Subject: Pavement delivery robot for our street trials

Hello,

Our university group studies how people live with delivery robots. We build our own vehicles, twelve a year, and need a new one: an autonomous robot that carries a locked load along pavements, with cameras all round.

It carries 10 kg, including a carton of 240 x 260 x 150 mm, at 6 km/h for three hours on a charge. It must fit within 650 mm width, 900 mm length and 1,200 mm height, and weigh under 75 kg empty for our van's lift. Some part must show above a car's bonnet, at 950 mm or more. Routes have ramps up to 7 degrees and kerb lips of 20 mm, which it must climb from standing, in rain too. It must stop within 2 m of braking, on those ramps as well.

A bystander, our attendant at a distance, or a touch anywhere on its front must be able to stop it, even when its computer has hung. One person must be able to push a dead robot away without tools. We change what rides on top between trials; one person should manage that in 15 minutes.

We supply these:
- a 16-channel laser scanner, 103 mm in diameter and 72 high, whose lowest beam points 15 degrees down; its base has a 1/4-20 thread between two 4 mm dowel holes 88.9 apart;
- a navigation computer, 160 x 140 x 60 mm, 19 V, with six camera inputs;
- 24 V wheelchair chargers with three-pole XLR plugs.

Apart from these, parts should cost under €12,000 a robot, with at most €6,000 once for tooling. Our workshop is like any small vehicle builder's: welding, lathe, mill, saws and spray booth. Around us are the usual suppliers of castings, mouldings, composites, extrusions, sheet work, machining and printing.

Could you send us a design?

Kind regards,
The street robotics group

---

## What the street asks of the wheels

I budget 60 kg empty. The pieces as sized come nearer 66 kg, so I work the loads with 66 + 10 = 76 kg, or 746 N. I estimate the loaded mass centre at 105 mm ahead of the rear axle and 330 mm up. The trailing casters touch the ground 342 - 28 = 314 mm ahead of the axle.

- **Ramp, 7 degrees:** 746 x sin 7° = 91 N, plus about 15 N of rolling drag. At a wheel radius of 0.159 m that is 8.4 N m a wheel.
- **Lip, 20 mm, casters:** the edge force is 746 x 105 / (360 x 0.68 + 20 x 0.73) = 302 N, of which 221 N is level.
- **Lip, rear tyres:** with the casters already up, the mass centre lies 94 mm ahead of the axle and the casters 319. The edge, 77 ahead, then carries 746 x (319 - 94) / (319 - 77) = 694 N, and 694 N x 77 mm = 53 N m for the pair.

## Layout: drive behind, rocker ahead

| Question | Chosen | Alternative, and why it loses |
|---|---|---|
| Drive | Two rear wheels, steered by speed difference | Four fixed driven wheels: turning on the spot scrubs 746 x 0.7 x 0.157 = 82 N m, about 13 N m a wheel. Two more gearmotors add 11 kg |
| Front support | Casters on a rocking beam | Casters fixed to the frame: four stiff points, so one wheel hangs over a dip |
| Caster size | 125 mm | 150 mm: two sweeps of 103 need 206 between swivels that are 192 apart |
| Scanner | Low in the nose, beam centre at 224 | On the deck at about 700: the lowest beam meets the ground 2.6 m ahead, against 0.84 m |
| Lower shell | Sintered panels | Moulded panels: one tool for each of many shapes, far over €6,000 |

In the nose, the scanner sees only ahead. Five cameras in the upper module cover all sides: two look ahead and one each left, right and back, and each sees at least 110 degrees where 90 would do. A sixth looks forward from a dome, and a ground sensor below watches the middle of the blind strip before the nose.

## Torque and the load path

Wheelchair gearmotors suit the budget: motor, worm gearing, brake, encoder and freewheel lever come as one bought unit. Each gives 8.8 N m continuously and 27.5 N m at the driver's 25 A limit. The pair can thus push with 55 / 0.159 = 346 N. At 100 rpm the tyre runs at 6 km/h.

Each rear wheel carries 248 N, 43 mm outside the outer output bearing, and the bearings are 66 apart. From the weight, the outer one takes 248 x 109 / 66 = 410 N, little for a 20 x 42 x 12 ball bearing.

The rocker turns 5 degrees each way, so one caster can stand 2 x 96 x sin 5° = 17 mm below the other. Polyurethane buffers end its travel. For a kerb struck at speed I allow 3.3 kN at the pivot. Two 6 mm lugs, boxed by gussets, are free over the last 22.5 mm: 3,300 x 22.5 / (2 x 60 x 6² / 6) = 103 MPa, well within S355.

Only the rear wheels drive and brake. A solid steel tail bar (285 x 100 x 30, 6.7 kg) keeps 209 / 314 = 67 % of the weight on them; without it the share falls to 59 %. It also ties the anti-tip arms and carries the rear of the battery pan.

## A front that feels a touch

Face and bumpers hang as one on two pins, 426 above the floor. Springs hold them forward. A touch swings them 0.6 degrees, which moves the pads at the two switches by 223 x tan 0.6° = 2.3 mm; the contacts are forced open after 1 mm.

Both switches, the stop button, the radio stop and a watchdog relay lie in series in both channels of a safety relay. Each one sets the brakes, and drops the driver's enable and both contactors. Only the watchdog depends on a computer's signals.

The nose stays on the frame, so the scanner keeps its aim.

## Materials and processes at twelve a year

| Pieces | Material | Process, and what it asks |
|---|---|---|
| Frame, 25 x 25 x 2 tube (pivot tube 40 x 25 x 2) | S235; rails and pivot tube S355 | Sawn, drilled, welded, powder coated; 7 and 8 mm holes in pan, service panel and nose bracket take up weld scatter |
| Pan, battery stop, service panel | S235, 2 mm | Laser cut, bent where needed, zinc plated |
| Electronics tray, top plate, nose bracket | Aluminium 5052 | Laser cut; clinch nuts give tray and top plate their threads |
| Posts, foot and box rails, rocker beam | Aluminium 6061 | Sawn from stock bar, drilled |
| Upper nose shelf | Aluminium 6061 | Milled, so the scanner's seat and dowel holes come from one set-up |
| Rocker bushes; sleeve | Phosphor bronze; stainless 303 | Turned |
| Lower shell, nose trim, tail bracket | PA12 | Sintered; flanges, lugs and undercuts cost no tool |
| Module shell, cargo tub, lid | ASA | Vacuum formed; draft all round, holes cut afterwards |
| Dome | PC | Vacuum formed |
| Lamp lenses | Translucent resin | Printed |
| Flat seals | Foam | Laser cut |

The lower shell tucks in at hem and shoulder, so it wouldn't leave a simple form. The module shell, tub and lid do, and need one cheap form each. The flanks are split over the wheel arch to fit the printer, then bonded.

## Keeping road and wiring apart

A 1 mm splash guard lies over the whole frame, with a foam lip against the shell and split grommets for cables. Electronics sit above it. The sealed battery, gearmotors and bumper switches sit below, in the open.

The 24 V, 30 Ah battery feeds a 30 A breaker, then fused branches. Motor current passes two contactors. The charger's third pole inhibits the drive. Everything for the upper module passes one docking connector, which two long-coned pins lead in. There are no hoses.

## Building and servicing it

Weld and coat the frame; add gearmotors, guard, pan, tail bar and rocker. Then come the service panel, the bench-tested electronics tray, nose, top plate and shell. The battery slides in from behind, and the wheels follow. The module floor docks next, then its wired hood, whose lead loops let it rise 230 mm, and last the box and the pennant.

In service, the rear hatch opens on fuses and battery. A tyre lever takes off a wheel disc. Four captive M6 bolts, turned with a long key through the deck, free the upper module.

## Check against the brief

The model that follows still lacks the touch-sensitive edges, the yielding nose and tablet, the stronger gearmotors, the keyed lock, the grip for lifting the nose and the larger drive wheels called for below. The wheels hold up its release for rain, the others any release.

| Target | Verdict |
|---|---|
| 650 x 900 x 1,200 mm | Met: 566 x 800 x 1,078, over wheel discs, rollers and pole cap |
| Under 75 kg | 60 to 66 kg by estimate, without the changes named here; to be weighed with them, as ramp and lip leave little torque for more |
| 10 kg and the carton | Carton fits: floor 274 x 304 inside, 175 deep to the rim; strength to be tested |
| Locked load | Not shown: a cam lock's hook holds the lid, but the model names no key for it. A keyed lock must be specified, and prying tried |
| Your scanner, computer and chargers | Scanner and computer fit, with the 1/4-20 screw, dowels 88.9 apart, 19 V and six cameras. The chargers' plug fits; whether their voltage suits a LiFePO4 pack (29.2 V on charge) and their current its 7.5 A fuse, I must ask you |
| Visible at 950 mm | Met: the pennant reaches 1,052 |
| 6 km/h, 7 degree ramps | Not shown: 8.4 of 8.8 N m by calculation, with an assumed drag; to be tested with the stronger gearmotors named below |
| Three hours | 180 W x 3 h = 540 Wh of 720; to be tested |
| 20 mm lip from standing | Dry, on the level: not shown, as 53 of 55 N m at the rear tyres rests on estimates; to be tested. At the foot of a 7 degree ramp: **missed**. With the casters on the ramp the mass centre lies right over the edge, and 746 N x 77 mm = 57 N m, so the gearmotors must give more. The casters then carry nothing, so the nose may lift until the rollers catch it; whether it still climbs is to be tested. Wet: **missed**. Casters need a grip of 221 / 540 = 0.41, but rear tyres need tan 29° = 0.56 where wet paving gives about 0.5. They need a run-up. To start from standing, the drive wheels must grow past 2 x 20 / (1 - cos 26.6°) = 378 mm, where the need falls to 0.5. That leaves nothing over, so the wet grip must be measured before their size is set, and the margin tested. They ask for stronger gearmotors, higher arches and a frame raised by at least (378 - 318) / 2 = 30 mm, with its skids as much longer |
| Stop within 2 m | 1.4 m on the level at 1 m/s², 1.7 m down 7 degrees at 0.8 m/s²; to be tested wet |
| Stop by button or radio | Met by the wiring; the radio's range is to be tested |
| Stop by touch anywhere in front | **Missed at the nose** and the skids under it, which stand ahead of the bumpers and have no switch, and from the hinge pins (426 mm) upward; there it relies on sensors and the felt jolt. Pressure-sensitive edges must cover the upper face, the skids' toes and the front of whatever rides on top. A hand would pass them at the tablet and in the scanner's slot, 282 - 190 = 92 mm high, so tablet and nose must themselves yield onto switches, sprung against stops that keep the scanner's aim. All must open both channels of the safety relay. Whether a finger still finds a gap where the cameras look out, and whether box and tablet can be used without a stop, are to be tested. Lower face and bumpers: to be tested. Just under the pins a touch has hardly any leverage, so the edges must reach down past them |
| Push away without tools | Met on the level and on ramps: two freewheel handles stand out through the hatch, and 7 degrees take 91 + 15 = 106 N. At a 20 mm lip: **missed** at box height, as the casters ask for at least 221 N and 183 N tips it. A grip to lift the nose over must be added |
| Top changed in 15 minutes | To be tested |
| Rain | To be tested |
| Costs | Not costed; to be priced before release against €12,000 a robot and €6,000 of tooling. Bought wheelchair drives, stock bar, printed panels and few forms serve them |

Weak spots, of which all but the last stay open:
- A forward push of 746 x 209 / 850 = 183 N at box height tips it over the casters. Two skids, laser cut from 8 mm S355 and welded under the front tube, catch it 190 mm ahead of the casters' contact. They stand 45 mm up, as a lip at a ramp's foot takes 20 + 190 x tan 7° = 43; that height is to be tried on the routes. The robot then leans 13 degrees, and a slow push from behind must reach 746 x 322 / 898 = 267 N to take it over the skids. One held while the robot swings needs far less: 200 N over 0.204 m put in 41 J, lifting the mass by 39 mm takes 29 J, and the 12 J left exceed the 6 J that then still hold it. So the skids catch a push that eases off as the robot gives, not one that follows through. Its whole weight bends their legs to 746 x 72.5 / (2 x 8 x 13² / 6) = 120 MPa. Their 0.4 kg lies within the estimates above. From the side, 496 x 245 / 850 = 143 N tips it, and aslant somewhat less; there the skids don't help. All these pushes are to be tested. Which push it must stand I have to ask you; for more, track and wheelbase must grow into the 84 mm of width and 100 mm of length still free. A kerb over 45 mm high, struck at speed, bends the skids at about 1 kN.
- The nose lifts at 9.81 x 105 / 330 = 3.1 m/s², as in an emergency stop in reverse. The rollers catch it at 12 degrees; that is to be tried backing down a ramp too.
- Parked on a wet 10 degree slope at the worst heading, it has no grip to spare. So the controller reads the slope from the inertial unit and takes the median over a metre, as a lip tilts the robot further for only about a third of that; a mean would read 8.1 degrees on a 7 degree ramp with a lip, as tan 7° + 20 / 1,000 = tan 8.1°. It backs off any slope over 8 degrees, one more than the routes' 7 to allow for the sensor's error. At 7 degrees it needs at most sin 7° / sin 10° = 0.70 of that grip, at 8 degrees 0.80. A stop within that first metre still leaves it on the slope, so its map must bar such slopes.
- The tail bar is 6.7 kg of ballast that the battery must carry about.

design.py (build123d, millimetres) builds the pieces and their assembly, and ends with product, the parts list, where each made piece names the folder of its shop programs. Its other words: bodies: what moves as one, the first standing still; joins: how the copies of a body hold; joints: a tree, each at 0 in the pose drawn; holds_by: the pair that keeps a setting, or hand, or load; loose: taken away before the rest moves; stops: copies that meet at the end of a range; couples: gears, screws, belts and cables; followers: pushed along until they touch; rolls: how it runs on the floor; springs: their two ends; cables: drawn only; order: each copy with the way it comes from, and how far; show: about six seconds of the product at work; along: threaded on before the wire is fixed; bends: pressed aside as the other moves; carries: the load of its use; yearly: how many are made in a year; spec: the ratings, loads, sizes and flows of such a product; drives: what moves each axis; tools: tool points with their payload; unit: two parts of one bought reducer or screw; harnesses: wires and cables with their ends, holds and runs, cut to length. Part 1 of 5:

FILE: design.py
"""Pavement delivery robot: driven base, camera module and cargo box.
The nose points to -y, the robot's left is +x, and the origin lies on the floor under the rear axle."""
import functools
import math
from bisect import bisect
from itertools import accumulate, pairwise

from build123d import *


X, Y, Z = Vector(1, 0, 0), Vector(0, 1, 0), Vector(0, 0, 1)
CUT, KEEP, SIDES = Mode.SUBTRACT, Mode.INTERSECT, (1, -1)
CLEAR = {3: 3.4, 4: 4.5, 5: 5.5, 6: 6.6, 8: 8.4, 12: 12.5}  # clearance holes
RIVET_HOLE = {3: 3.2, 4: 4.2}
TAP_DRILL = {4: 3.3, 5: 4.2, 6: 5, 8: 6.8}
WASHER = {4: 1, 5: 1.2, 6: 1.6, 12: 2.5}
CLINCH_HOLE = {3: 4.2, 4: 5.4, 5: 6.4, 6: 8.7}


def paired(*spots):
    """Each spot on the left, and its mirror image on the right."""
    return [(side * x, *rest) for side in SIDES for x, *rest in spots]


def facing(point, way, across=None):
    """A place whose z points along way."""
    return Plane(origin=point, x_dir=across, z_dir=way).location


# Skins. Rows: height, half width, front, back, fullness of the front corners and of the back ones
BASE_ROWS = ((72, 209, -462, 132, 4.5, 5), (100, 224, -471, 141, 3.8, 5), (140, 239, -480, 148, 3.4, 5),
             (220, 258, -491, 153, 3.4, 5), (320, 267, -496, 155, 3.4, 5), (400, 262, -490, 150, 3.4, 5.2),
             (440, 249, -478, 140, 3.6, 5.5), (460, 233, -464, 129, 4, 6), (470, 217, -453, 121, 4.3, 6.5))
MODULE_ROWS = ((474, 212, -449, 115, 4.2, 6.5), (520, 209, -446, 93, 4.2, 6.3), (570, 206, -443, 68, 4.2, 6),
               (600, 204, -441, 58, 4.2, 6), (645, 201, -438, 53, 4.2, 6))
SHOULDER, DECK = BASE_ROWS[-1][0], MODULE_ROWS[-1][0]
WALL, FLANGE_DEPTH, RIM_WIDTH, MODULE_EDGE_R = 3, 12, 16, 8
SHEET, BEND_R = 2, 2  # all bent sheet
FOAM, THIN_FOAM, GASKET_GAP, BATTERY_FOAM, BATTERY_GAP, MAT, BOND_LINE = 6, 3, 2, 4, 2.8, 2, 0.1

# Seams of the lower shell, seen from the side (y, z)
BUMPER_TOP, BUMPER_R, BUMPER_GAP, FACE_GAP, LAMP_SILL = 295, 28, 1.2, 2, 438
BUMPER_BACK, BUMPER_ROOM = ((-392, BUMPER_TOP), (-340, 50)), (1, 3.5)  # the seam widens downward for the bumper's stroke
DIAGONAL = ((-453, BUMPER_TOP), (-353, LAMP_SILL))
LAMP_CUTS = ((-353, -402), (-317, -303), (-16, 17), (66, 104))  # y at the sill and at OVER
OVER = SHOULDER + 10
TAIL_SEAM, TAIL_SKIRT = -25, 92  # a bonded joint over the arch keeps the panels inside the printer
FACE_NEST, SIDE_NEST = Rot(-57, 18, 43), (Rot(61, 82, 0), Rot(61, -82, 0))  # how the long panels lie in the powder bed
ARCH_R, WELL_X = 172, 208
HATCH_W, HATCH_H, HATCH_Z, HATCH_R = 280, 136, 350, 16  # its sealed upper part; it runs on down to the skirt
HATCH_TOP, HATCH_HEM, HATCH_GRIP = HATCH_Z + HATCH_H / 2, 96, 4
FILTER, LOUVRE, LOUVRE_PITCH, LOUVRE_Y, CAP_Y = 62, (56, 3.5), 9, 142, 156
TOP_LUGS = {"side": [(190, -270), (190, -120)], "tail": [(180, 55)]}
PAN_LUGS = {"side": [(172, -180)], "tail": [(172, 40)]}
LUG, SEAM_GRIP, PEG_D, PEG_L = 14, 6, 6, 16

# Face and bumpers hang as one on two pins under the top plate. Springs hold them forward; a touch swings them onto two switches
SWING_X, SWING_Y, SWING_Z, SWING, SWING_PIN, CHEEK, CHEEK_PLAY = 80, -440, 426, 0.6, (5, 24), 5, 0.3
HANGER_SCREW_Y, SWING_SLOT, BUMPER_BUSH, BUMPER_DROP = -428, 3, (5.3, 8, 10), 2
SPRING_D, SPRING_WIRE, SPRING_FITTED, SPRING_FREE = 8, 0.7, 20, 30
SWITCH_Z, SWITCH, SWITCH_NECK, SWITCH_NUT, SWITCH_EAR = 203, (16, 30, 46), 17, 3, 11
BUTTRESS_TOE, BUTTRESS_RELIEF = 7, 1.5
PLUNGER_D, PLUNGER_OUT, PLUNGER_TRAVEL = 7, 8, 5

# Nose
NOSE_Y, NOSE_LOW, NOSE_HIGH = -508, 137, 298  # scanner axis; centres of the oval's ends
RECESS_R, RIM_R, COLLAR_R, COLLAR_FRONT, NOSE_BACK, LINER = 62.5, 73, 87, -505, -444, 2
SHELF_R, UPPER_SHELF_T, LOWER_SHELF_T, LOWER_SHELF_TOP, SHELF_EDGE = 62, 16, 18, 190, 2
SHELF_BACK = NOSE_BACK - LINER - NOSE_Y
SHELF_SCREW_X, SHELF_SCREW_DOWN, SHELF_TAP, SHELF_DRILL = 40, 8, 13, 17
SCANNER_D, SCANNER_H, SCANNER_TOP, SCANNER_DOWELS = 103, 72, 265, 88.9  # 1/4-20 thread between two 4 mm dowels
SHELF_BOSS_D, SHELF_WELL_D, SHELF_WELL, DOWEL_DEPTH = 104, 14, 24, 8
CHIN_R, CHIN_LOW, CHIN_HIGH, CHIN_Y = 41, 86, 166, -501
CHIN_T, CHIN_SCREWS = 8, paired((53, 140))
COLLAR_SCREWS = paired((76, 155), (76, 290))  # x, z
NOSE_BOLTS, NOSE_PLATE = paired((100,), (125,)), 4
DOME_CAMERA_Y, DOME_CAMERA_UP, CAMERA_FOOT = -12, 23, paired((21, 8))
SENSOR, SENSOR_AT, SENSOR_TILT, SENSOR_SCREWS, SENSOR_GRIP, SENSOR_LEAD_Z = (44, 32, 32), (0, -456, 142), 25, paired((17, 0)), 5, 148

# Drive: wheelchair gearmotor with a 17 x 44.5 shaft and a 6 x 6 x 40 key
TYRE_D, TYRE_W, TRACK, DISC_D, RING_D = 317.5, 57, 490, 233, 262  # tyre ETRTO 57-203
TRIM_SEAT, PRY_NOTCH = TYRE_W / 2 + 3.5, 16  # where ring and disc meet, from the wheel's middle
AXLE = TYRE_D / 2
RATIO, WORM_RISE, MOTOR_LEAN = 32.88, 45, 40
MOTOR_BOLTS = paired((25, -35), (25, 0), (25, 35))
LEVER_AT, LEVER_D, LEVER_L, LEVER_THROW = (-40, 20, 25), 7, 75, 15  # the freewheel lever, from the output axis
HANDLE, HANDLE_SEAT, HANDLE_TIP = (12, 14), 30, 155

# Frame of 25 x 25 x 2 tube
TUBE, TUBE_WALL, TUBE_R, PIVOT_TUBE_W, PLATE = 25, 2, 3, 40, 5
RAIL_X, RAIL_Z, RAIL_FRONT, RAIL_BACK = 160, 250, NOSE_BACK + NOSE_PLATE, 115
RAIL_TOP = RAIL_Z + TUBE
END_PLATE, END_PLATE_R, END_PLATE_LAP, DRAIN_D = (52, 48), 5, 18, 6  # on the pivot tube's ends, lapping up the rails
SLEEVE = {5: (8, 1), 6: (10, 1.5)}  # diameter and wall of the tubes welded in where bolts pass
SLEEVE_HOLE, WELD_CHAMFER = {bolt: d + 0.2 for bolt, (d, _) in SLEEVE.items()}, 1.4
CROSS_Y, PAN_BOLT_X, BUMPER_BOLT_X, SLEEVE_TAP = -220, 98, 112.5, 11
TAIL_BAR, TAIL_BAR_Y, BAR_BOLT_Y, BAR_TAP, BAR_DRILL = (100, 30), 138, (102, 166), 18, 22
FRONT_TUBE_Y = RAIL_FRONT + TUBE / 2
SETTING_HOLE = {5: 7, 6: 8}  # under large washers; they take up the scatter of the welded frame
POST, POST_Y, POST_TAP, POST_DRILL, MOUNT_Y, MOUNT_H = 20, (-385, 100), 18, 22, (-290, 64), 20
POST_CROSS, ARM_Y, ROLLER_Y, ROLLER_Z, ROLLER_D, ROLLER_W = 35, (62, 110), 205, 67, 50, 20
SKID_X, SKID_T, SKID_TIP, SKID_BACK, SKID_Z = 27, 8, -509, -425, (45, 59)  # between the casters' room and the nose

# Rocker and casters
ROCKER_Y, ROCKER_BAR, ROCKER_L, ROCK = -342, 35, 230, 5
CASTER_X, CASTER_D, CASTER_H, CASTER_STEM, TRAIL = 96, 125, 155, 55, 28
CASTER_ROOM = TRAIL + CASTER_D / 2 + 14  # kept clear round each swivel; 5 are left when the rocker is at its stop
PIVOT_Z, PIVOT_D, PIVOT_PLAY = CASTER_H + ROCKER_BAR / 2, 20, 0.12  # pressing closes the bushes by 0.05
PIVOT_BORE, PIVOT_EDGE, PIVOT_LUG, GUSSET_X, GUSSET_H = 12.2, 0.3, 6, 18, 30
BUSH_SEAT, BUSH_PRESS, BUSH_L, BUSH_FLANGE_D, BUSH_FLANGE = 24, 0.06, 14, 30, 2.2
BUFFER_X, BUFFER_H, BUFFER_TAP, BUFFER_DRILL = 70, 30, 13, 17  # the buffers touch before the rocker's stop, and are squeezed at it

# Pan, battery and trays
PAN_TOP, PAN_W, PAN_WING = TAIL_SKIRT, 220, 182
BATTERY, STRAP_Y, STRAP_W, STRAP_BOLT_X = (195, 165, 170), (0, 112), 20, 114
BATTERY_BACK, STOP_BOLTS, TAIL_BAR_Z = 124.5, paired((60, 156)), PAN_TOP - SHEET - TAIL_BAR[1] / 2
BATTERY_Y, CHOCK_Y = BATTERY_BACK - BATTERY[1] / 2, BATTERY_BACK - BATTERY[1] - BATTERY_GAP
CHOCK, CHOCK_BOLTS, BATTERY_PAD_X = (190, 30, 42), paired((55, -18)), 76
STRAP_H, STRAP_LEG_X, STRAP_TOE_X = MAT + BATTERY[2] + BATTERY_GAP, BATTERY[0] / 2 + 2, STRAP_BOLT_X + 9
GUARD, GUARD_EDGE, GUARD_LAP, VENTS, VENT = 1, 14, 10, paired((45, -170)), 50  # the guard ends GUARD_EDGE under the skin
GUARD_TOP, SCANNER_WAY, SCANNER_WAY_Y = RAIL_TOP + GUARD, (14, 5.6), -404
TRAY_TOP = GUARD_TOP + MOUNT_H + SHEET
TRAY_GROMMETS, GROMMET_HOLE = paired((115, -140), (115, -192)), 20
BOARD, BOARD_R, BOARD_AT, BOARD_HOLES, STANDOFF = (110, 80, 1.6), 3, (-75, -255), paired((50, 35), (50, -35)), 10
SERVICE_Y = POST_Y[1] + POST / 2
SERVICE_FACE, HATCH_FOOT_X = SERVICE_Y + SHEET, 112
HATCH_SCREWS = paired((128, SERVICE_FACE, HATCH_Z)) + paired((HATCH_FOOT_X, BATTERY_BACK + SHEET, 118))
PLATE_TOP, TOP_PLATE = 440, 5
LAMP_SPOTS = paired((203, -330), (203, 25))

# Module
MODULE_BOLTS, MODULE_PINS = paired((140, -352), (140, 8)), paired((140, -110))  # four M6 on 360 x 280; two pins off the middle, so it fits one way only
LOCATOR_D, LOCATOR_H, LOCATOR_CONE, LOCATOR_TIP, LOCATOR_STUD, KEY_HOLE = 12, 28, 16, 2, 14, 12
AIR_WAY, AIR_WAY_Y = (80, 40), -270
DOCK_Y, DOCK_NOSE, DOCK_W, DOCK_SCREWS = -375, (108, 18, 15), 28, {"Base connector": paired((76, 0)), "Module connector": paired((62, 0))}
FLOOR_TOP, FLOOR_FRONT, FLOOR_CHEEK, FLOOR_SIDE, FLOOR_BACK = PLATE_TOP + SHEET, -418, -413, 181, 69
LENS_L = 25  # each lens ends 1 behind the shell's inside, and sees 125 degrees through its port (110 at the back)
MODULE_POST_X, BOX_RAIL_Y, DECK_PLATE, DECK_WINDOW = 125, (-285, -65), 3, (170, 160)
FOOT_RAIL, FOOT_RAIL_AT, DECK_SPACER = (40, 392, 10), (135, -172), 6
FOOT_TOP = FLOOR_TOP + FOOT_RAIL[2]
PORT_Z, PORT_X, PORT_Y, PORT_HOLE, PORT_D, PANE_D, PANE, PANE_SEAT = 505, 109, -165, 25, 32, 28, 2, 1
GRILLE_X, GRILLE_Z, GRILLE_D, GRILLE_SLOT, GRILLE_PITCH = -93, 520, 66, 5, 9
BOX_RAIL, BOX_BOLT_X, RAIL_COUNTERBORE = (274, 40, 12), 85, 7
STOP_AT, STOP_HOLE, DECK_GROMMETS = (-95, 12), 22.5, ((40, -358), (2, 17), (-28, 19))  # IEC 60947-5-1 hole
STAND_BOLTS, BRACKET_BOLTS = paired((69, -376)), ((38, 14), (138, 27))

# Cargo box
BOX_Y, BOX_FLOOR, BOX_BAND, BOX_EDGE = -177, DECK - WALL + DECK_SPACER + BOX_RAIL[2], 800, 838
BOX_FOOT, BOX_MOUTH, BOX_R, BOX_DRAFT = (280, 312), (306, 338), 30, 3
BOX_PANEL_W, BOX_PANEL_TOP, BOX_PANEL_STEP = 200, 758, 2  # the field in the tub's front is sunk, so that it leaves the tool
LID_PLAY, LID_HEM, LID_LEDGE, LID_TOP, LID_CROWN, LID_DRAFT = 2, 826, 845, 916, (298, 330), 10
HINGE_X, HINGE_Y, HINGE_Z, LID_OPEN, BACKER = 70, 3, 824, 100, 3
LID_SEAL, KEEPER_SCREW_X, LOCK_RIVETS = 5.5, 35, paired((12, -7))
FORM_PLAY = 0.25  # by this the free side of a formed wall may stand proud
LOCK_Z, LOCK_HOLE, LOCK_FLATS = 813, 16, 14  # double-D barrel
CATCH_R, CATCH_D, CATCH_L, HOOK_W, HOOK_DRAW = 20, 6, 20, 8, 2.5  # the keeper's pin over the lock's axis, and the hook
STAY_Y, STAY_Z, STAY_EYE = -150, (816, 859), 8
BOX_FRONT, BOX_BACK = BOX_Y - BOX_MOUTH[1] / 2, BOX_Y + BOX_MOUTH[1] / 2

# Fittings on the deck
CASE, TABLET, SCREEN, TABLET_LEAN, TABLET_AT = (182, 114, 12), (164, 96, 8), (142, 86), 19, (0, -408, 706)
TABLET_FOAM, TABLET_LIFT, TABLET_PADS = 3, 2, paired((67, 0))
CASE_SCREWS = paired((70, 52.5), (45, -52.5))
TABLET_PLUG, PLUG_WAY = (6.5, 12, 18), (15, 18)  # angled, beside the tablet's short edge; either plug of its cable passes the way
HOUSING, HOUSING_AT, HOUSING_TAB = (110, 142, 34), (130, 82, 699), 9
HOUSING_SCREWS, RECEIVER_SCREWS = paired((49, 65), (49, -65)), paired((18, -22))
ROUTER, ROUTER_AT, ROUTER_SCREWS = (70, 26, 134), (88, 13, 663), paired((22, 0))
POLE_AT, POLE_D, POLE_FOOT, POLE_TOP = (166, 70), 5, 600, 1072
PENNANT = ((0, 1052), (4, 1052), (124, 924), (84, 853), (12, 838), (0, 838))  # out from the pole, height
PENNANT_TURN, CLOTH, HEM_R, HEM_WRAP = 160, 0.5, POLE_D / 2 + 0.05, 270


# ---------------------------------------------------------------- features

def block(xs, ys, zs, mode=Mode.ADD):
    with Locations((sum(xs) / 2, sum(ys) / 2, sum(zs) / 2)):
        Box(abs(xs[1] - xs[0]), abs(ys[1] - ys[0]), abs(zs[1] - zs[0]), mode=mode)


def rod(d, start, way, length, mode=Mode.ADD):
    with Locations(facing(Vector(start) + way * (length / 2), way)):
        Cylinder(d / 2, length, mode=mode)


def holes(d, spots, way, depth):
    with Locations(*[facing(Vector(spot) + way * (depth / 2), way) for spot in spots]):
        Cylinder(d / 2, depth, mode=CUT)


def tapped(d, spots, way, thread, drilled):
    """Blind tapped holes: the thread, and the tapping drill's hole beyond it."""
    holes(d, spots, way, thread)
    holes(TAP_DRILL[d], spots, way, drilled)


def level(spots, z):
    return [(x, y, z) for x, y in spots]


def span(width):
    return -width / 2, width / 2


def outline(points, plane=Plane.XY, r=0):
    with BuildSketch(plane) as sketch:
        with BuildLine():
            Polyline(*points, close=True)
        make_face()
        if r:
            fillet(sketch.vertices(), r)
    return sketch.sketch


def symmetric(half):
    return [*half, *[(-x, y) for x, y in reversed(half)]]


def turned(points, mode=Mode.ADD, arc=360, start=0):
    """A profile of (radius, z) revolved about z."""
    revolve(outline(points, Plane.XZ).rotate(Axis.Z, start), Axis.Z, arc, mode=mode)


def pad(width, length, r, z=0, at=(0, 0), plane=Plane.XY):
    with BuildSketch(plane.offset(z)) as sketch:
        with Locations(at):
            RectangleRounded(width, length, r)
    return sketch.sketch


def bent(points, plane, width):
    """Bent sheet along its centre line."""
    with BuildSketch(plane) as sketch:
        with BuildLine():
            FilletPolyline(*points, radius=BEND_R + SHEET / 2)
        trace(line_width=SHEET)
    extrude(sketch.sketch, width / 2, both=True)


def oval(r, y, lift=0):
    """The nose's upright oval at y; lift raises its lower end."""
    with BuildSketch(Plane.XZ.offset(-y)) as sketch:
        with Locations((0, (NOSE_LOW + lift + NOSE_HIGH) / 2)):
            SlotCenterToCenter(NOSE_HIGH - NOSE_LOW - lift, 2 * r, rotation=90)
    return sketch.sketch


def point_of(place, point):
    return (place * Pos(*point)).position


def way_of(place, way=Z):
    return point_of(place, way) - place.position


# ---------------------------------------------------------------- skins

def row_at(rows, z):
    """The row at height z, on curves through the given rows that never overshoot them."""
    rates = [[(v - u) / (b[0] - a[0]) for u, v in zip(a, b)] for a, b in zip(rows, rows[1:])]
    inner = [[2 * p * q / (p + q) if p * q > 0 else 0 for p, q in zip(a, b)] for a, b in zip(rates, rates[1:])]
    slopes = [rates[0], *inner, rates[-1]]
    k = min(max(bisect([row[0] for row in rows], z) - 1, 0), len(rows) - 2)
    h = rows[k + 1][0] - rows[k][0]
    t = (z - rows[k][0]) / h
    return [(1 + 2 * t) * (1 - t) ** 2 * a + t * (1 - t) ** 2 * h * p + t * t * (3 - 2 * t) * b + t * t * (t - 1) * h * q
            for a, b, p, q in zip(rows[k], rows[k + 1], slopes[k], slopes[k + 1])]


def skin_point(rows, z, turn):
    """turn runs from -90 at the nose through 0 on the left to 90 at the tail."""
    _, half, front, back, n_front, n_back = row_at(rows, z)
    c, s = math.cos(math.radians(turn)), math.sin(math.radians(turn))
    n = n_back if s > 0 else n_front
    r = (abs(c) ** n + abs(s) ** n) ** (-1 / n)
    return Vector(half * r * c, (front + back) / 2 + (back - front) / 2 * r * s, z)


def skin_normal(rows, z, turn):
    along = skin_point(rows, z, turn + 0.1) - skin_point(rows, z, turn - 0.1)
    return along.cross(skin_point(rows, z + 0.1, turn) - skin_point(rows, z - 0.1, turn)).normalized()


def under_skin(rows, z, turn, depth):
    n = skin_normal(rows, z, turn)
    return skin_point(rows, z, turn) - Vector(n.X, n.Y, 0) * (depth / (1 - n.Z ** 2))


def turn_where(rows, z, x=None, y=None):
    """The turn at which the front of the skin reaches x, or its left side reaches y."""
    low, high = (-180, 0) if y is None else (-90, 90)
    for _ in range(30):
        turn = (low + high) / 2
        p = skin_point(rows, z, turn)
        low, high = (turn, high) if (p.X < x if y is None else p.Y < y) else (low, turn)
    return turn


def skin_section(rows, z, depth, whole=False, steps=28):
    points = [under_skin(rows, z, -90 + 180 * k / steps, depth) for k in range(steps + 1)]
    ways = [X * points[1].X, X * -points[-2].X]
    left = Edge.make_spline(points, ways, parameters=list(range(steps + 1)), scale=False)
    return Wire([left, left.mirror(Plane.YZ) if whole else Edge.make_line(points[-1], points[0])])


@functools.cache
def skin(rows, depth=0, whole=False, count=20):
    """The solid that lies depth under the skin: its left half, or the whole."""
    fine = [rows[0][0] + (rows[-1][0] - min(depth, WALL) - rows[0][0]) * k / 800 for k in range(801)]
    side = [skin_point(rows, z, 0) for z in fine]
    run = [0, *accumulate((b - a).length for a, b in zip(side, side[1:]))]
    levels = [fine[bisect(run, run[-1] * k / count) - 1] for k in range(count)] + [fine[-1]]
    return Solid.make_loft([skin_section(rows, z, depth, whole) for z in levels])


def shoulder_face(inset, z):
    """The shoulder's top outline, drawn in by inset."""
    _, half, front, back, *fullness = BASE_ROWS[-1]
    row = (half - inset, front + inset, back - inset, *fullness)
    return Face(skin_section(((z, *row), (z + 1, *row)), z, 0, whole=True))


# ---------------------------------------------------------------- lower shell

def lamp_corners(first, last):
    (a, b), (c, d) = LAMP_CUTS[first], LAMP_CUTS[last]
    return [(b, OVER), (a, LAMP_SILL), (c, LAMP_SILL), (d, OVER)]


def brow_corner(grow):
    """Where the seam over the bumper rounds up into the one round the collar, seen from the front."""
    up = BUMPER_TOP + BUMPER_R
    out = math.sqrt((COLLAR_R + BUMPER_R) ** 2 - (up - NOSE_HIGH) ** 2)
    with BuildSketch(Plane.XZ.offset(-NOSE_BACK)) as sketch:
        with Locations((out, up)):
            Rectangle(2 * BUMPER_R, 2 * BUMPER_R, align=Align.MAX)
            Circle(BUMPER_R - grow, mode=CUT)
    return Solid.extrude(sketch.sketch.face(), Y * -70)


def region(name, inset=0):
    """What a panel covers, seen from the side."""
    ahead, behind, below = -520, 180, BUMPER_BACK[1][1]
    tip, _, heel, end = lamp_corners(0, 3)
    corners = {
        "bumper": [(ahead, BUMPER_TOP), *[(y - room, z) for (y, z), room in zip(BUMPER_BACK, BUMPER_ROOM)], (ahead, below)][::-1],
        "face": [(ahead, BUMPER_TOP), *[(y - FACE_GAP, z) for y, z in (*DIAGONAL, tip)], (ahead, OVER)],
        "side": [*DIAGONAL[::-1], *BUMPER_BACK, (TAIL_SEAM, below), (TAIL_SEAM, LAMP_SILL)],
        "tail": [(TAIL_SEAM, TAIL_SKIRT), (behind, TAIL_SKIRT), (behind, OVER), end, heel, (TAIL_SEAM, LAMP_SILL)],
        "front lens": lamp_corners(0, 1), "strip": lamp_corners(1, 2), "rear lens": lamp_corners(2, 3)}[name]
    with BuildSketch(Plane.YZ.offset(-10)) as sketch:
        Polygon(*corners, align=None)
        if name in ("bumper", "side"):
            fillet(sketch.vertices().sort_by_distance((*BUMPER_BACK[0], 0))[0], BUMPER_R)
        if inset:
            offset(amount=-inset, kind=Kind.INTERSECTION)
    prism = Solid.extrude(sketch.sketch.face(), X * 320)
    return prism + brow_corner(-inset) if name == "bumper" else prism - brow_corner(inset) if name == "face" else prism


def collar_blend():
    """The bumper sweeps forward to the collar, the more the further its skin tucks under."""
    width, sections = 16, []
    for z, turn, rise in ((235, 0, -1), (205, 0, 3), (175, 0, 6), (NOSE_LOW + 10, 0, 9), (NOSE_LOW + 10, 20, 11), (NOSE_LOW + 10, 40, 12), (NOSE_LOW + 10, 65, 12)):
        out = X.rotate(Axis.Y, turn)
        near, far = (Z * z + out * r for r in (COLLAR_R, COLLAR_R + width))
        near, far = (p + Y * skin_point(BASE_ROWS, p.Z, turn_where(BASE_ROWS, p.Z, x=p.X)).Y for p in (near, far))
        crest, foot = near - Y * rise, far + Y
        hollow = (crest + foot) / 2 + Y * (rise + 1.5) / 4
        sections.append(Wire([Edge.make_spline([crest, hollow, foot]), *Wire.make_polygon([foot, far + Y * 2, near + Y * 2, crest], close=False).edges()]))
    return Solid.make_loft(sections).split(Plane.XY.offset(BASE_ROWS[0][0]))


def guard_plan(depth, z):
    """The room over the frame, depth inside the skin, the wheel wells and the nose."""
    arch = math.sqrt(ARCH_R ** 2 - (GUARD_TOP - AXLE) ** 2)
    with BuildSketch(Plane.XY.offset(z)) as sketch:
        add(Face(skin_section(BASE_ROWS, GUARD_TOP + THIN_FOAM, depth, whole=True)).translate(Z * -(GUARD_TOP + THIN_FOAM)))
        with Locations(*paired((WELL_X - depth + 50, 200 - arch - depth))):
            Rectangle(100, 400, mode=CUT)
        with Locations((0, RAIL_FRONT - WALL + depth - 50)):
            Rectangle(2 * (COLLAR_R - WALL + depth), 100, mode=CUT)
    return sketch.sketch


def seam_point(seam, z):
    """On a side seam at height z, inside the shell."""
    (y0, z0), (y1, z1) = seam
    y = y0 + (y1 - y0) * (z - z0) / (z1 - z0)
    turn = turn_where(BASE_ROWS, z, y=y)
    return Vector(round(skin_point(BASE_ROWS, z, turn).X - (FLANGE_DEPTH + 2) / skin_normal(BASE_ROWS, z, turn).X), y, z)


def brow_place(x):
    """On the seam over the bumper; its z points up into the face panel."""
    return facing(under_skin(BASE_ROWS, BUMPER_TOP, turn_where(BASE_ROWS, BUMPER_TOP, x=x), FLANGE_DEPTH + 2), Z, X)


# Screws across the seams: the panel under the head, the panel with the insert, the place
SEAM_SCREWS = [("face", "bumper", brow_place(125)), ("face", "bumper", brow_place(150))]
# The front slides in the flanks on pegs: the panel with the peg, and its root
SEAM_PEGS = [("bumper", seam_point(BUMPER_BACK, 235)), ("bumper", seam_point(BUMPER_BACK, 150)), ("face", seam_point(DIAGONAL, 380))]
# Each switch lies close under a buttress, with the bracket at the middle of its neck
BUTTRESS_X, SWITCH_SET = RAIL_X - LUG / 2, (SWITCH_NECK - NOSE_PLATE) / 2
SWITCHES = [facing((side * BUTTRESS_X, RAIL_FRONT + SWITCH_SET, SWITCH_Z), -Y, Z * side) for side in SIDES]
SPRINGS = [facing((side * BUTTRESS_X, RAIL_FRONT, RAIL_Z - TUBE / 2), -Y, X) for side in SIDES]
BUMPER_SHELF = RAIL_Z - TUBE - BUMPER_DROP
STROKE = (SWING_Z - RAIL_Z + TUBE - TUBE_R) * math.tan(math.radians(SWING))  # where the buttress meets the front tube


def hatch_outline(gap=0):
    low = TAIL_SKIRT - 2 * HATCH_R
    return pad(HATCH_W - 2 * gap, HATCH_TOP - low - 2 * gap, HATCH_R - gap, -SERVICE_FACE - GASKET_GAP, (0, (HATCH_TOP + low) / 2), Plane.XZ)


def tail_joint(x):
    """The face on which the tail's halves meet over the hatch."""
    outer = [under_skin(BASE_ROWS, z, 90, 1) for z in (HATCH_TOP + 0.5, 430, 440, 450, 456, 461, 466)]
    rim = BASE_ROWS[-1][3] - RIM_WIDTH + 0.5
    inner = [(rim + 12, SHOULDER - 1), (rim, SHOULDER - 1), (rim, SHOULDER - 8), (rim + 12, SHOULDER - 16), (outer[0].Y - 10, outer[0].Z)]
    return outline([*[(p.Y, p.Z) for p in outer], *inner], Plane.YZ.offset(x))


@functools.cache
def panel(name):
    """A left panel of the lower shell: the skin, a flange along each seam, and its lugs."""
    gap = BUMPER_GAP if name == "bumper" else 0
    under_plate = PLATE_TOP - TOP_PLATE
    top, low = TOP_LUGS.get(name, []), PAN_LUGS.get(name, [])
    with BuildPart() as inside:
        for x, y in top:
            block((x - LUG / 2, 280), (y - LUG / 2, y + LUG / 2), (under_plate - LUG, under_plate))
        for x, y in low:
            block((x - LUG / 2, 280), (y - LUG / 2, y + LUG / 2), (PAN_TOP, PAN_TOP + LUG))
            rod(2 * (ARCH_R + WALL), (WELL_X - WALL, 0, AXLE), X, 80)  # wheel well
        if name == "face":  # a fork round the hanger
            for x in (SWING_X - LUG / 2 - CHEEK_PLAY - CHEEK, SWING_X + LUG / 2 + CHEEK_PLAY):
                block((x, x + CHEEK), (-520, SWING_Y + LUG / 2), (SWING_Z - LUG / 2, SWING_Z + LUG / 2))
        if name == "bumper":  # a shelf that slides under the front tube, a buttress whose toe takes knocks to it, and a pad for the switch
            block((BUMPER_BOLT_X - 10, RAIL_X), (-520, FRONT_TUBE_Y + 10), (BUMPER_SHELF - SEAM_GRIP, BUMPER_SHELF))
            block((RAIL_X - LUG, RAIL_X), (-520, RAIL_FRONT - STROKE - BUTTRESS_RELIEF), (BUMPER_SHELF, RAIL_Z - 5))
            block((RAIL_X - LUG, RAIL_X), (-520, RAIL_FRONT - STROKE), (BUMPER_SHELF, BUMPER_SHELF + BUTTRESS_TOE))
            rod(LUG, point_of(SWITCHES[0], Z * (SWITCH_NECK + PLUNGER_OUT)), -Y, 30)
    with BuildPart() as part:
        add(skin(BASE_ROWS))
        add(region(name, gap), mode=KEEP)
        add(skin(BASE_ROWS, WALL) & region(name, gap + WALL), mode=CUT)
        add(skin(BASE_ROWS, FLANGE_DEPTH), mode=CUT)
        extrude(shoulder_face(RIM_WIDTH, SHOULDER - 20), 30, dir=Z, mode=CUT)
        if inside.part:
            add([lump & region(name) for lump in (inside.part & skin(BASE_ROWS, WALL / 2)).solids()])
        if name == "face":
            holes(SWING_PIN[0] + BOND_LINE, [(SWING_X - LUG, SWING_Y, SWING_Z)], X, 2 * LUG)
        if name == "bumper":
            add(collar_blend())
            with BuildSketch(Plane.XY.offset(BUMPER_SHELF)):  # the slot's rear end rests on the bush
                with Locations((BUMPER_BOLT_X, FRONT_TUBE_Y - (SWING_SLOT + 1) / 2)):
                    SlotCenterToCenter(SWING_SLOT, BUMPER_BUSH[1] + 1, rotation=90)
            extrude(amount=-SEAM_GRIP, mode=CUT)
            holes(SPRING_D + 0.6, [SPRINGS[0].position], -Y, SPRING_FITTED)
        if name in ("bumper", "side"):
            holes(2 * CASTER_ROOM, [(CASTER_X, ROCKER_Y, 0)], Z, CASTER_D)
            extrude(guard_plan(WALL + 0.3, RAIL_TOP).face().split(Plane.XZ.offset(-ROCKER_Y)), 2 * GUARD + THIN_FOAM, dir=Z, mode=CUT)  # the guard's seal passes the flanges
        if top:
            holes(6, level(top, under_plate), -Z, 11)  # M5 inserts
        if low:
            holes(6, level(low, PAN_TOP), Z, 11)
            rod(2 * ARCH_R, (WELL_X, 0, AXLE), X, 80, CUT)
            rod(60, (WELL_X - 10, 0, AXLE), X, 20, CUT)  # the gearbox's nose passes here
        if name in ("face", "bumper"):
            extrude(oval(COLLAR_R + BUMPER_GAP, -400, lift=10), 120, mode=CUT)
        if name == "tail":
            extrude(hatch_outline(), -60, mode=CUT)
            block(span(GASKET_GAP), (0, 200), (HATCH_Z, OVER), CUT)
            extrude(tail_joint(GASKET_GAP / 2), WALL, dir=X)
        for owner, at in SEAM_PEGS:
            if name in (owner, "side"):
                add(Solid.make_cylinder(LUG / 2, 23, Plane(at - Y * 9, z_dir=Y)) & region(name, gap))
            if name == owner:
                rod(PEG_D, at - Y * 6, Y, PEG_L)
                with Locations(facing(at + Y * (PEG_L - 3), Y)):
                    Cone(PEG_D / 2, 1, 6)
            if name == "side":
                extrude(pad(PEG_D + 0.8, PEG_D + 2.4, PEG_D / 2, 10 - at.Y, (at.X, at.Z), Plane.XZ), -30, mode=CUT)
        for head, nut, place in SEAM_SCREWS:
            at, way = place.position, way_of(place)
            if name == head:
                rod(LUG, at, way, SEAM_GRIP)
                holes(CLEAR[4], [at], way, SEAM_GRIP)
            if name == nut:
                rod(LUG - 2, at, -way, 9)
                holes(5, [at], -way, 7)  # M4 insert
    return part.part


def mirrored(left):
    with BuildPart() as part:
        add(left)
        mirror(about=Plane.YZ, mode=Mode.REPLACE)
    return part.part


def nested(nest, *halves):
    with BuildPart() as part:
        for half in halves:
            add(half.transform_shape(Matrix(nest.wrapped.Transformation())))
    return part.part


def make_face_panel():
    return nested(FACE_NEST, panel("face"), mirrored(panel("face")))


def make_front_hanger():
    """Screwed under the top plate, about the pin that the face swings on"""
    top, screw = PLATE_TOP - TOP_PLATE - SWING_Z, HANGER_SCREW_Y - SWING_Y
    with BuildPart() as part:
        block(span(LUG), (-LUG / 2, screw + LUG / 2), (-LUG / 2, top))
        holes(SWING_PIN[0] + 0.4, [(-LUG / 2, 0, 0)], X, LUG)
        holes(6, [(0, screw, top)], -Z, 11)  # M5 insert
    return part.part


def make_bumper_spring():
    return make_ring(SPRING_D - 2 * SPRING_WIRE, SPRING_D, SPRING_FITTED)


def make_bumper_left():
    return panel("bumper")


def make_bumper_right():
    return mirrored(panel("bumper"))


def make_side_panel_left():
    return nested(SIDE_NEST[0], panel("side"))


def make_side_panel_right():
    return nested(SIDE_NEST[1], mirrored(panel("side")))


def make_tail_panel_left():
    return panel("tail")


def make_tail_panel_right():
    return mirrored(panel("tail"))


def make_shoulder_strip_left():
    return panel("strip")


def make_shoulder_strip_right():
    return mirrored(panel("strip"))


def make_front_lens_left():
    return panel("front lens")


def make_front_lens_right():
    return mirrored(panel("front lens"))


def make_rear_lens_left():
    return panel("rear lens")


def make_rear_lens_right():
    return mirrored(panel("rear lens"))


def service_spot(name, y=SERVICE_FACE):
    x, _, z = PANEL_AT[name][0].position
    return Vector(x, y, z)


def service_window(name, width, height, y=SERVICE_FACE):
    x, _, z = service_spot(name)
    return pad(width, height, 2, -y, (x, z), Plane.XZ)


def make_rear_hatch():
    """Covers fuses and battery; the freewheel handles stand out through its slots. Its rim, the fan's louvred duct
    and the wells of main switch, charge socket and reset button each seal on the service panel"""
    fan = service_spot("Fan", LOUVRE_Y)
    inset = BUMPER_GAP + WALL
    with BuildPart() as room:
        extrude(pad(HATCH_W - 2 * inset, HATCH_H - 2 * inset, HATCH_R - inset, -SERVICE_Y, (0, HATCH_Z), Plane.XZ), -60)
        block(span(HATCH_W), (SERVICE_Y, SERVICE_Y + 60), (TAIL_SKIRT - 10, HATCH_Z - HATCH_H / 2 + BUMPER_GAP))
        add(skin(BASE_ROWS, WALL, whole=True), mode=KEEP)
        holes(LUG, HATCH_SCREWS, Y, 60)
        for name, d in WELLS.items():
            holes(d + 5, [service_spot(name)], Y, 60)
        extrude(service_window("Fan", FILTER + 5, FILTER + 5), -60, mode=CUT)
        extrude(service_window("Fan", FILTER + 5, FILTER + 28, LOUVRE_Y - 2), -30, mode=CUT)
    with BuildPart() as part:
        extrude(hatch_outline(BUMPER_GAP), -60)
        block(span(HATCH_W), (0, 200), (0, HATCH_HEM), CUT)
        add(skin(BASE_ROWS, whole=True), mode=KEEP)
        add(room.part, mode=CUT)
        for spot in HATCH_SCREWS[:2]:
            rod(LUG - 2, spot, Y, HATCH_GRIP)  # stops the gasket's squeeze at a third
        rod(WELLS["Charge socket"] + 7, service_spot("Charge socket", CAP_Y), -Y, 4)
        holes(CLEAR[4], HATCH_SCREWS, Y, 60)
        holes(9, [Vector(spot) + Y * HATCH_GRIP for spot in HATCH_SCREWS], Y, 60)
        for name, d in WELLS.items():
            holes(d, [service_spot(name)], Y, 60)
        extrude(service_window("Fan", FILTER, FILTER), -THIN_FOAM - FOAM, mode=CUT)
        extrude(service_window("Fan", LOUVRE[0] + 2, LOUVRE[0] + 2), SERVICE_FACE - LOUVRE_Y, mode=CUT)
        for k in range(-3, 4):  # they fall outward at 45 degrees and overlap; the lowest drains the duct
            with Locations(facing(fan + Z * k * LOUVRE_PITCH + (Y - Z) * 8, Y - Z, X)):
                Box(*LOUVRE, 27, mode=CUT)
        drop = (CAP_Y - LEVER_AT[1]) * math.tan(math.radians(LEVER_THROW))
        for at in paired((RAIL_X + LEVER_AT[0], AXLE + LEVER_AT[2] - drop / 2)):
            extrude(pad(HANDLE[0] + 4, HANDLE[1] + drop + 4, 4, -SERVICE_FACE, at, Plane.XZ), -60, mode=CUT)
    return part.part


def make_freewheel_handle():
    """Bonded on a gearmotor's lever. Pressed down, it frees the wheel, so that the robot can be pushed"""
    root = LEVER_L - HANDLE_SEAT
    with BuildPart() as part:
        extrude(pad(*HANDLE, 3, root, plane=Plane.ZX), HANDLE_TIP - root)
        fillet(part.edges().group_by(Axis.Y)[-1], 2)
        holes(LEVER_D + 2 * BOND_LINE, [(0, root, 0)], Y, HANDLE_SEAT)
    return part.part


def make_hatch_gasket():
    """Closed-cell foam on the service panel, which the hatch presses by a third"""
    with BuildPart() as part:
        extrude(pad(HATCH_W + 4, HATCH_H + 4, HATCH_R, -SERVICE_FACE, (0, HATCH_Z), Plane.XZ), -THIN_FOAM)
        for name, d in WELLS.items():
            holes(d - 2, [service_spot(name)], Y, THIN_FOAM)
        extrude(service_window("Fan", FILTER - 4, FILTER - 4), -THIN_FOAM, mode=CUT)
        extrude(service_window("Fuse box", 52, 66), -THIN_FOAM, mode=CUT)
        holes(LUG - 1, HATCH_SCREWS[:2], Y, THIN_FOAM)
    return part.part


def make_fan_filter():
    """Open-cell foam"""
    with BuildPart() as part:
        extrude(pad(FILTER, FILTER, 2), FOAM)
    return part.part


def make_tail_gasket():
    """Foam, pressed by a third between the tail's halves"""
    with BuildPart() as part:
        extrude(tail_joint(GASKET_GAP / 2), THIN_FOAM, dir=-X)
    return part.part


def make_shoulder_gasket():
    """Foam on the module's hem, which presses it by a third onto the shoulder"""
    with BuildPart() as part:
        extrude(shoulder_face(4, 0), FOAM, dir=Z)
        extrude(shoulder_face(RIM_WIDTH - 4, 0), FOAM, dir=Z, mode=CUT)
    return part.part


# ---------------------------------------------------------------- nose

def make_nose_collar():
    flare = 16
    with BuildPart() as part:
        loft([oval(RIM_R + 3, COLLAR_FRONT), oval(COLLAR_R - 6, COLLAR_FRONT + flare / 2, 4), oval(COLLAR_R, COLLAR_FRONT + flare, 10)])
        extrude(oval(COLLAR_R, NOSE_BACK, 10), NOSE_BACK - COLLAR_FRONT - flare)
        loft([oval(RIM_R, COLLAR_FRONT + WALL), oval(COLLAR_R - WALL, COLLAR_FRONT + flare + 2, 10), oval(COLLAR_R - WALL, NOSE_BACK, 10)], ruled=True, mode=CUT)
        web = symmetric([(COLLAR_R - 1, NOSE_BACK), (COLLAR_R - 1, COLLAR_FRONT + flare), (RIM_R + 1, COLLAR_FRONT + 1)])
        extrude(outline(web, Plane.XY.offset(GUARD_TOP)), WALL, dir=Z)  # carries the splash guard on through the hollow collar
        extrude(oval(RECESS_R + LINER + 0.2, NOSE_BACK), 80, mode=CUT)
        for x, z in COLLAR_SCREWS:
            block((x - math.copysign(LUG / 2, x), math.copysign(COLLAR_R - 1, x)), (NOSE_BACK - LUG, NOSE_BACK), (z - LUG / 2, z + LUG / 2))
        holes(5, [(x, NOSE_BACK, z) for x, z in COLLAR_SCREWS], -Y, 9)
    return part.part


def make_nose_rim():
    with BuildPart() as part:
        extrude(oval(RIM_R, COLLAR_FRONT), 5)
        extrude(oval(RECESS_R + LINER, COLLAR_FRONT), -WALL)  # spigot
        extrude(oval(RECESS_R, COLLAR_FRONT), 5, both=True, mode=CUT)
        fillet(part.edges().group_by(Axis.Y)[0], 3)
    return part.part


SHELF_SCREWS = [(side * SHELF_SCREW_X, top - SHELF_SCREW_DOWN) for top in (NOSE_HIGH, LOWER_SHELF_TOP) for side in SIDES]
SENSOR_PLACE = facing(SENSOR_AT, Y.rotate(Axis.X, SENSOR_TILT), -X)  # its back; it looks down at the road, along -z
SCANNER_LEAD_Z = SCANNER_TOP - 8
NOSE_WAYS, NOSE_WAY_D, NOSE_BUSH_HOLE = [(0, SENSOR_LEAD_Z), (0, SCANNER_LEAD_Z), (0, NOSE_HIGH + DOME_CAMERA_UP)], 18, 22


def nose_holes(way_d):
    """Screw holes and cable ways that liner and bracket share."""
    for d, spots in ((CLEAR[5], SHELF_SCREWS), (way_d, NOSE_WAYS)):
        holes(d, [(x, RAIL_FRONT, z) for x, z in spots], -Y, NOSE_PLATE + LINER)


def make_nose_liner():
    depth = NOSE_BACK - COLLAR_FRONT - WALL - 0.3
    with BuildPart() as part:
        extrude(oval(RECESS_R + LINER, NOSE_BACK), depth)
        extrude(oval(RECESS_R, NOSE_BACK - LINER), depth, mode=CUT)
        extrude(pad(*SENSOR[:2], 4, plane=Plane(SENSOR_PLACE)), 24)  # the ground sensor's seat
        block(span(100), (NOSE_BACK, -400), (100, 200), CUT)
        for d, spots in ((CLEAR[3], SENSOR_SCREWS), (6.5, level(SENSOR_SCREWS, SENSOR_GRIP)), (12, [(0, 0)])):
            holes(d, [point_of(SENSOR_PLACE, spot) for spot in spots], way_of(SENSOR_PLACE), 24)
        for x, z in CHIN_SCREWS:
            block((x - math.copysign(4, x), math.copysign(RECESS_R + 1, x)), (CHIN_Y + CHIN_T, CHIN_Y + CHIN_T + 12), (z - 4, z + 4))
        holes(2.3, [(x, CHIN_Y + CHIN_T, z) for x, z in CHIN_SCREWS], Y, 12)
        for x, z in NOSE_WAYS:
            rod(NOSE_BUSH_HOLE - 0.6, (x, NOSE_BACK, z), Y, NOSE_PLATE - 0.2)  # bushes keep the cables off the bracket's edges
        nose_holes(NOSE_WAY_D)
    return part.part


def make_nose_bracket():
    """Carries the sensors and the bumpers' switches on the frame, clear of the shell"""
    z = RAIL_Z - TUBE / 2
    ear = [(BUTTRESS_X + SWITCH_EAR, SWITCH_Z - SWITCH_EAR), (BUTTRESS_X + SWITCH_EAR, SWITCH_Z + SWITCH_EAR), (86, SWITCH_Z + SWITCH_EAR)]
    half = [(40, 105), (86, 140), *ear, (86, z - 12), (137, z - 12), (137, z + 13), (86, z + 20), (86, 305), (40, 345)]
    with BuildPart() as part:
        extrude(outline(symmetric(half), Plane.XZ.offset(-RAIL_FRONT), 5), NOSE_PLATE, dir=-Y)
        nose_holes(NOSE_BUSH_HOLE)
        holes(CLEAR[4], [(x, RAIL_FRONT, up) for x, up in COLLAR_SCREWS], -Y, NOSE_PLATE)
        holes(SETTING_HOLE[6], [(x, RAIL_FRONT, z) for x, in NOSE_BOLTS], -Y, NOSE_PLATE)
        holes(CLEAR[12], paired((BUTTRESS_X, RAIL_FRONT, SWITCH_Z)), -Y, NOSE_PLATE)
    return part.part


SHELF_HOLES = paired((SHELF_SCREW_X, SHELF_BACK, -SHELF_SCREW_DOWN))


def shelf(thickness):
    """A D-shaped shelf about the scanner's axis, its top at z = 0."""
    with BuildPart() as part:
        with BuildSketch():
            with BuildLine():
                Polyline((SHELF_R, 0), (SHELF_R, SHELF_BACK), (-SHELF_R, SHELF_BACK), (-SHELF_R, 0))
                CenterArc((0, 0), SHELF_R, 180, 180)
            make_face()
        extrude(amount=thickness, dir=-Z)
        chamfer(part.edges().group_by(Axis.Z)[0], SHELF_EDGE)
    return part.part


def make_lower_shelf():
    """Hollow from below, with a rib over the chin's frame and two bosses for M5 inserts"""
    rib = CHIN_Y - NOSE_Y
    with BuildPart() as hollow:
        extrude(pad(2 * SHELF_R - 10, SHELF_BACK - rib - 10, 3, -WALL, (0, (SHELF_BACK + rib) / 2)), -LOWER_SHELF_T)
        turned([(0, -WALL), (SHELF_R - 5, -WALL), (SHELF_R - 5, -LOWER_SHELF_T), (0, -LOWER_SHELF_T)], arc=180, start=180)
        for x, y, _ in SHELF_HOLES:
            block((x - LUG / 2, x + LUG / 2), (y - SHELF_TAP - WALL, y), (-2 * LOWER_SHELF_T, 0), CUT)
    with BuildPart() as part:
        add(shelf(LOWER_SHELF_T))
        chamfer(part.edges().group_by(Axis.Z)[-1], SHELF_EDGE)
        add(hollow.part, mode=CUT)
        holes(6, SHELF_HOLES, -Y, SHELF_TAP)
    return part.part


def make_upper_shelf():
    """The scanner hangs from its boss, and loses its heat through it."""
    height = NOSE_HIGH - SCANNER_TOP
    with BuildPart() as part:
        add(shelf(UPPER_SHELF_T))
        rod(SHELF_BOSS_D, (0, 0, -height), Z, height - UPPER_SHELF_T)
        holes(6.8, [(0, 0, 0)], -Z, height)
        holes(SHELF_WELL_D, [(0, 0, 0)], -Z, SHELF_WELL)
        holes(3.98, paired((SCANNER_DOWELS / 2, 0, -height)), Z, DOWEL_DEPTH)
        holes(3.8, paired((SCANNER_DOWELS / 2, 0, -height)), Z, DOWEL_DEPTH + 1)
        tapped(4, level(CAMERA_FOOT, 0), -Z, 8, 11)
        tapped(5, SHELF_HOLES, -Y, SHELF_TAP, SHELF_DRILL)
    return part.part


DOME_BACK = SHELF_BACK - GASKET_GAP


def dome_form(depth=0):
    """A half round vault with a quarter sphere at each end."""
    with BuildPart() as part:
        with BuildSketch():
            with Locations((0, SHELF_BACK / 2)):
                SlotCenterToCenter(SHELF_BACK, 2 * (SHELF_R - depth), rotation=90)
            split(bisect_by=Plane.ZY)
        revolve(axis=Axis.Y, revolution_arc=180)
    return part.part


def make_dome():
    """Smoked quarter sphere over the nose camera, bonded to the shelf all round. Its vault runs back under the rim to a gasket"""
    with BuildPart() as part:
        add(dome_form())
        add(dome_form(PANE), mode=CUT)
        split(bisect_by=Plane.XZ.offset(-DOME_BACK))
    return part.part


def make_dome_gasket():
    """Foam on the liner's back wall, which the dome's edge presses by a third"""
    with BuildPart() as part:
        Cylinder(RECESS_R, THIN_FOAM, arc_size=180, align=(Align.CENTER, Align.MIN, Align.MIN))
        holes(NOSE_WAY_D + 6, [(0, DOME_CAMERA_UP, 0)], Z, THIN_FOAM)
    return part.part

def chin_opening(grow, y):
    with BuildSketch(Plane.XZ.offset(-y)) as sketch:
        with Locations((0, (CHIN_LOW + CHIN_HIGH) / 2)):
            Rectangle(2 * (CHIN_R + grow), CHIN_HIGH - CHIN_LOW + 2 * grow)
        fillet(sketch.vertices().group_by(Axis.Y)[-1], 3 + grow)
        fillet(sketch.vertices().group_by(Axis.Y)[0], CHIN_R - 1 + grow)
    return sketch.sketch


def make_chin_frame():
    with BuildPart() as part:
        extrude(oval(RECESS_R - 0.3, CHIN_Y), -CHIN_T)
        block(span(200), (-600, -400), (0, LOWER_SHELF_TOP - LOWER_SHELF_T - 0.3), KEEP)
        extrude(chin_opening(0, CHIN_Y), -CHIN_T, mode=CUT)
        extrude(chin_opening(3.5, CHIN_Y + WALL), -CHIN_T, mode=CUT)
        holes(3.2, [(x, CHIN_Y, z) for x, z in CHIN_SCREWS], Y, CHIN_T)
    return part.part


def make_sensor_baffle():
    """Foam from the ground sensor's face to the pane, between emitter and receiver"""
    low, high = (point_of(SENSOR_PLACE, (0, up, -SENSOR[2])) for up in span(SENSOR[1]))
    pane = CHIN_Y + WALL + PANE
    with BuildPart() as part:
        extrude(outline([(low.Y, low.Z), (high.Y, high.Z), (pane, high.Z), (pane, low.Z - 12)], Plane.YZ), THIN_FOAM, dir=X)
    return part.part


def make_chin_window():
    with BuildPart() as part:
        extrude(chin_opening(3, CHIN_Y + WALL), -PANE)
    return part.part


def make_camera_bracket():
    """Stands on the upper shelf, under the dome"""
    y = DOME_CAMERA_Y - SHEET / 2
    with BuildPart() as part:
        bent([(18, SHEET / 2), (y, SHEET / 2), (y, DOME_CAMERA_UP + 16)], Plane.YZ, 56)
        panel_holes("Camera", [facing((0, DOME_CAMERA_Y, DOME_CAMERA_UP), -Y, X)])
        holes(CLEAR[4], level(CAMERA_FOOT, 0), Z, SHEET)
    return part.part


# ---------------------------------------------------------------- wheel trim

def make_wheel_disc():
    """Crowned cover. Its rib stands on the rim's web, and three clips catch behind the web; their 45 degree backs let go under a lever."""
    r, z = DISC_D / 2, TRIM_SEAT
    with BuildPart() as part:
        with BuildSketch(Plane.XZ):
            with BuildLine():
                Polyline((r - 6, z), (r, z), (r, z + 1.5), (r - 1.5, z + 2.5))
                TangentArc((0, z + 6), (r - 1.5, z + 2.5), tangent=(1, 0))
                Line((0, z + 6), (0, z + 3.5))
                TangentArc((0, z + 3.5), (r - 6, z), tangent=(1, 0))
            make_face()
        revolve(axis=Axis.Z)
        turned([(88, 13), (90, 13), (90, z + 2.5), (88, z + 2.5)])
        for turn in (0, 120, 240):
            turned([(78.9, z + 3), (79.6, 3), (81.2, 3), (82.8, 6.6), (82.8, 7.1), (81.9, 8), (81.9, z + 3)], arc=30, start=turn - 15)
        block((r - 5, r + 1), span(PRY_NOTCH), (z - 1, z + 6), CUT)  # a tyre lever gets under the disc here, beside a clip
    return part.part


def make_wheel_ring():
    r, seat, z = RING_D / 2, DISC_D / 2 + 0.2, TRIM_SEAT
    with BuildPart() as part:
        turned([(seat - 7, z - 2), (r, z - 2), (r, z - 0.5), (r - 3, z + 1.5), (seat, z + 1.5), (seat, z), (seat - 7, z)])
        block((seat - 10, seat - 0.5), span(PRY_NOTCH), (z - 3, z + 1), CUT)
    return part.part


# ---------------------------------------------------------------- module shell

def port_place(turn):
    return facing(skin_point(MODULE_ROWS, PORT_Z, turn), skin_normal(MODULE_ROWS, PORT_Z, turn))


SIDE_TURN = turn_where(MODULE_ROWS, PORT_Z, y=PORT_Y)
PORTS = [port_place(turn) for turn in (-90, turn_where(MODULE_ROWS, PORT_Z, x=PORT_X), SIDE_TURN, 180 - SIDE_TURN, 90)]
MODULE_POSTS = paired(*[(MODULE_POST_X, y) for y in BOX_RAIL_Y])
DECK_BOLTS = [*STAND_BOLTS, *BRACKET_BOLTS]
DECK_HOLES = ((KEY_HOLE, MODULE_BOLTS), (GROMMET_HOLE, DECK_GROMMETS), (STOP_HOLE, [STOP_AT]))
ROOF_HOLES = (*DECK_HOLES, (CLEAR[4], DECK_BOLTS), (POST + 0.5, MODULE_POSTS))
# Grille slots: height, overall length
GRILLE = [(GRILLE_Z + k * GRILLE_PITCH, round(math.sqrt(GRILLE_D ** 2 - (2 * k * GRILLE_PITCH) ** 2))) for k in range(-3, 4)]


def module_form(depth=0):
    with BuildPart() as part:
        add(skin(MODULE_ROWS, depth, whole=True, count=12))
        fillet(part.faces().sort_by(Axis.Z)[-1].edges(), MODULE_EDGE_R - depth)
    return part.part


def make_module_shell():
    with BuildPart() as part:
        add(module_form())
        add(module_form(WALL), mode=CUT)
        with Locations(*PORTS):
            Cylinder(PORT_HOLE / 2, 14, mode=CUT)
        with BuildSketch(Plane.XZ.offset(-FLOOR_FRONT)):
            for z, length in GRILLE:
                with Locations((GRILLE_X, z)):
                    SlotOverall(length, GRILLE_SLOT)
        extrude(amount=40, mode=CUT)
        for d, spots in ROOF_HOLES:
            holes(d, level(spots, DECK + 1), -Z, WALL + 2)
    return part.part


def make_port_bezel():
    neck, seat = PORT_HOLE / 2 - 0.1, PANE_D / 2 + 0.1
    with BuildPart() as part:
        turned([(neck - 1.2, -WALL), (neck - 0.3, -WALL), (neck, 0.5 - WALL), (neck, 0.1), (PORT_D / 2, 0.1), (PORT_D / 2, 2),
                (PORT_D / 2 - 0.8, PANE_SEAT + PANE), (seat, PANE_SEAT + PANE), (seat, PANE_SEAT), (neck - 0.9, PANE_SEAT)])
    return part.part


def make_speaker_duct():
    """Bonded behind the grille. Rain that enters runs out again by the lowest slot"""
    back, sill = (GRILLE_X, FLOOR_FRONT - SHEET - 2 * GASKET_GAP, GRILLE_Z), GRILLE[0][0] - GRILLE_SLOT / 2
    with BuildPart() as bore:
        rod(GRILLE_D + 3, Vector(back) - Y * WALL, -Y, 30)
        block(span(400), (-500, -400), (0, sill), CUT)
    with BuildPart() as part:
        rod(GRILLE_D + 11, back, -Y, 30)
        chamfer(part.edges().sort_by(Axis.Y)[-1], 3)  # rides onto the seal as the hood comes down
        add(skin(MODULE_ROWS, WALL + BOND_LINE, whole=True, count=12), mode=KEEP)
        add(bore.part, mode=CUT)
        holes(PANEL_CUT["Speaker"][0], [back], -Y, WALL)
    return part.part


def make_speaker_seal():
    """Foam round the speaker's cone, which the duct presses by a third"""
    return make_ring(PANEL_CUT["Speaker"][0] - 5, GRILLE_D + 4, FOAM)


def make_bolt_guide():
    """Bonded to a foot rail. It keeps a module bolt captive, and leads a long key to it from the deck"""
    top = MODULE_POST - 5
    with BuildPart() as part:
        turned([(5.6, 0), (14, 0), (14, 3), (8, 18), (6, 40), (6, top - 14), (9, top), (7.5, top), (4, top - 14), (4, 16), (5.6, 16)])
    return part.part


def make_port_window():
    with BuildPart() as part:
        rod(PANE_D, (0, 0, 0), Z, PANE)
    return part.part


# ---------------------------------------------------------------- cargo box

def box_plan(size, z, grow=0):
    return pad(size[0] + 2 * grow, size[1] + 2 * grow, BOX_R + grow, z, (0, BOX_Y))
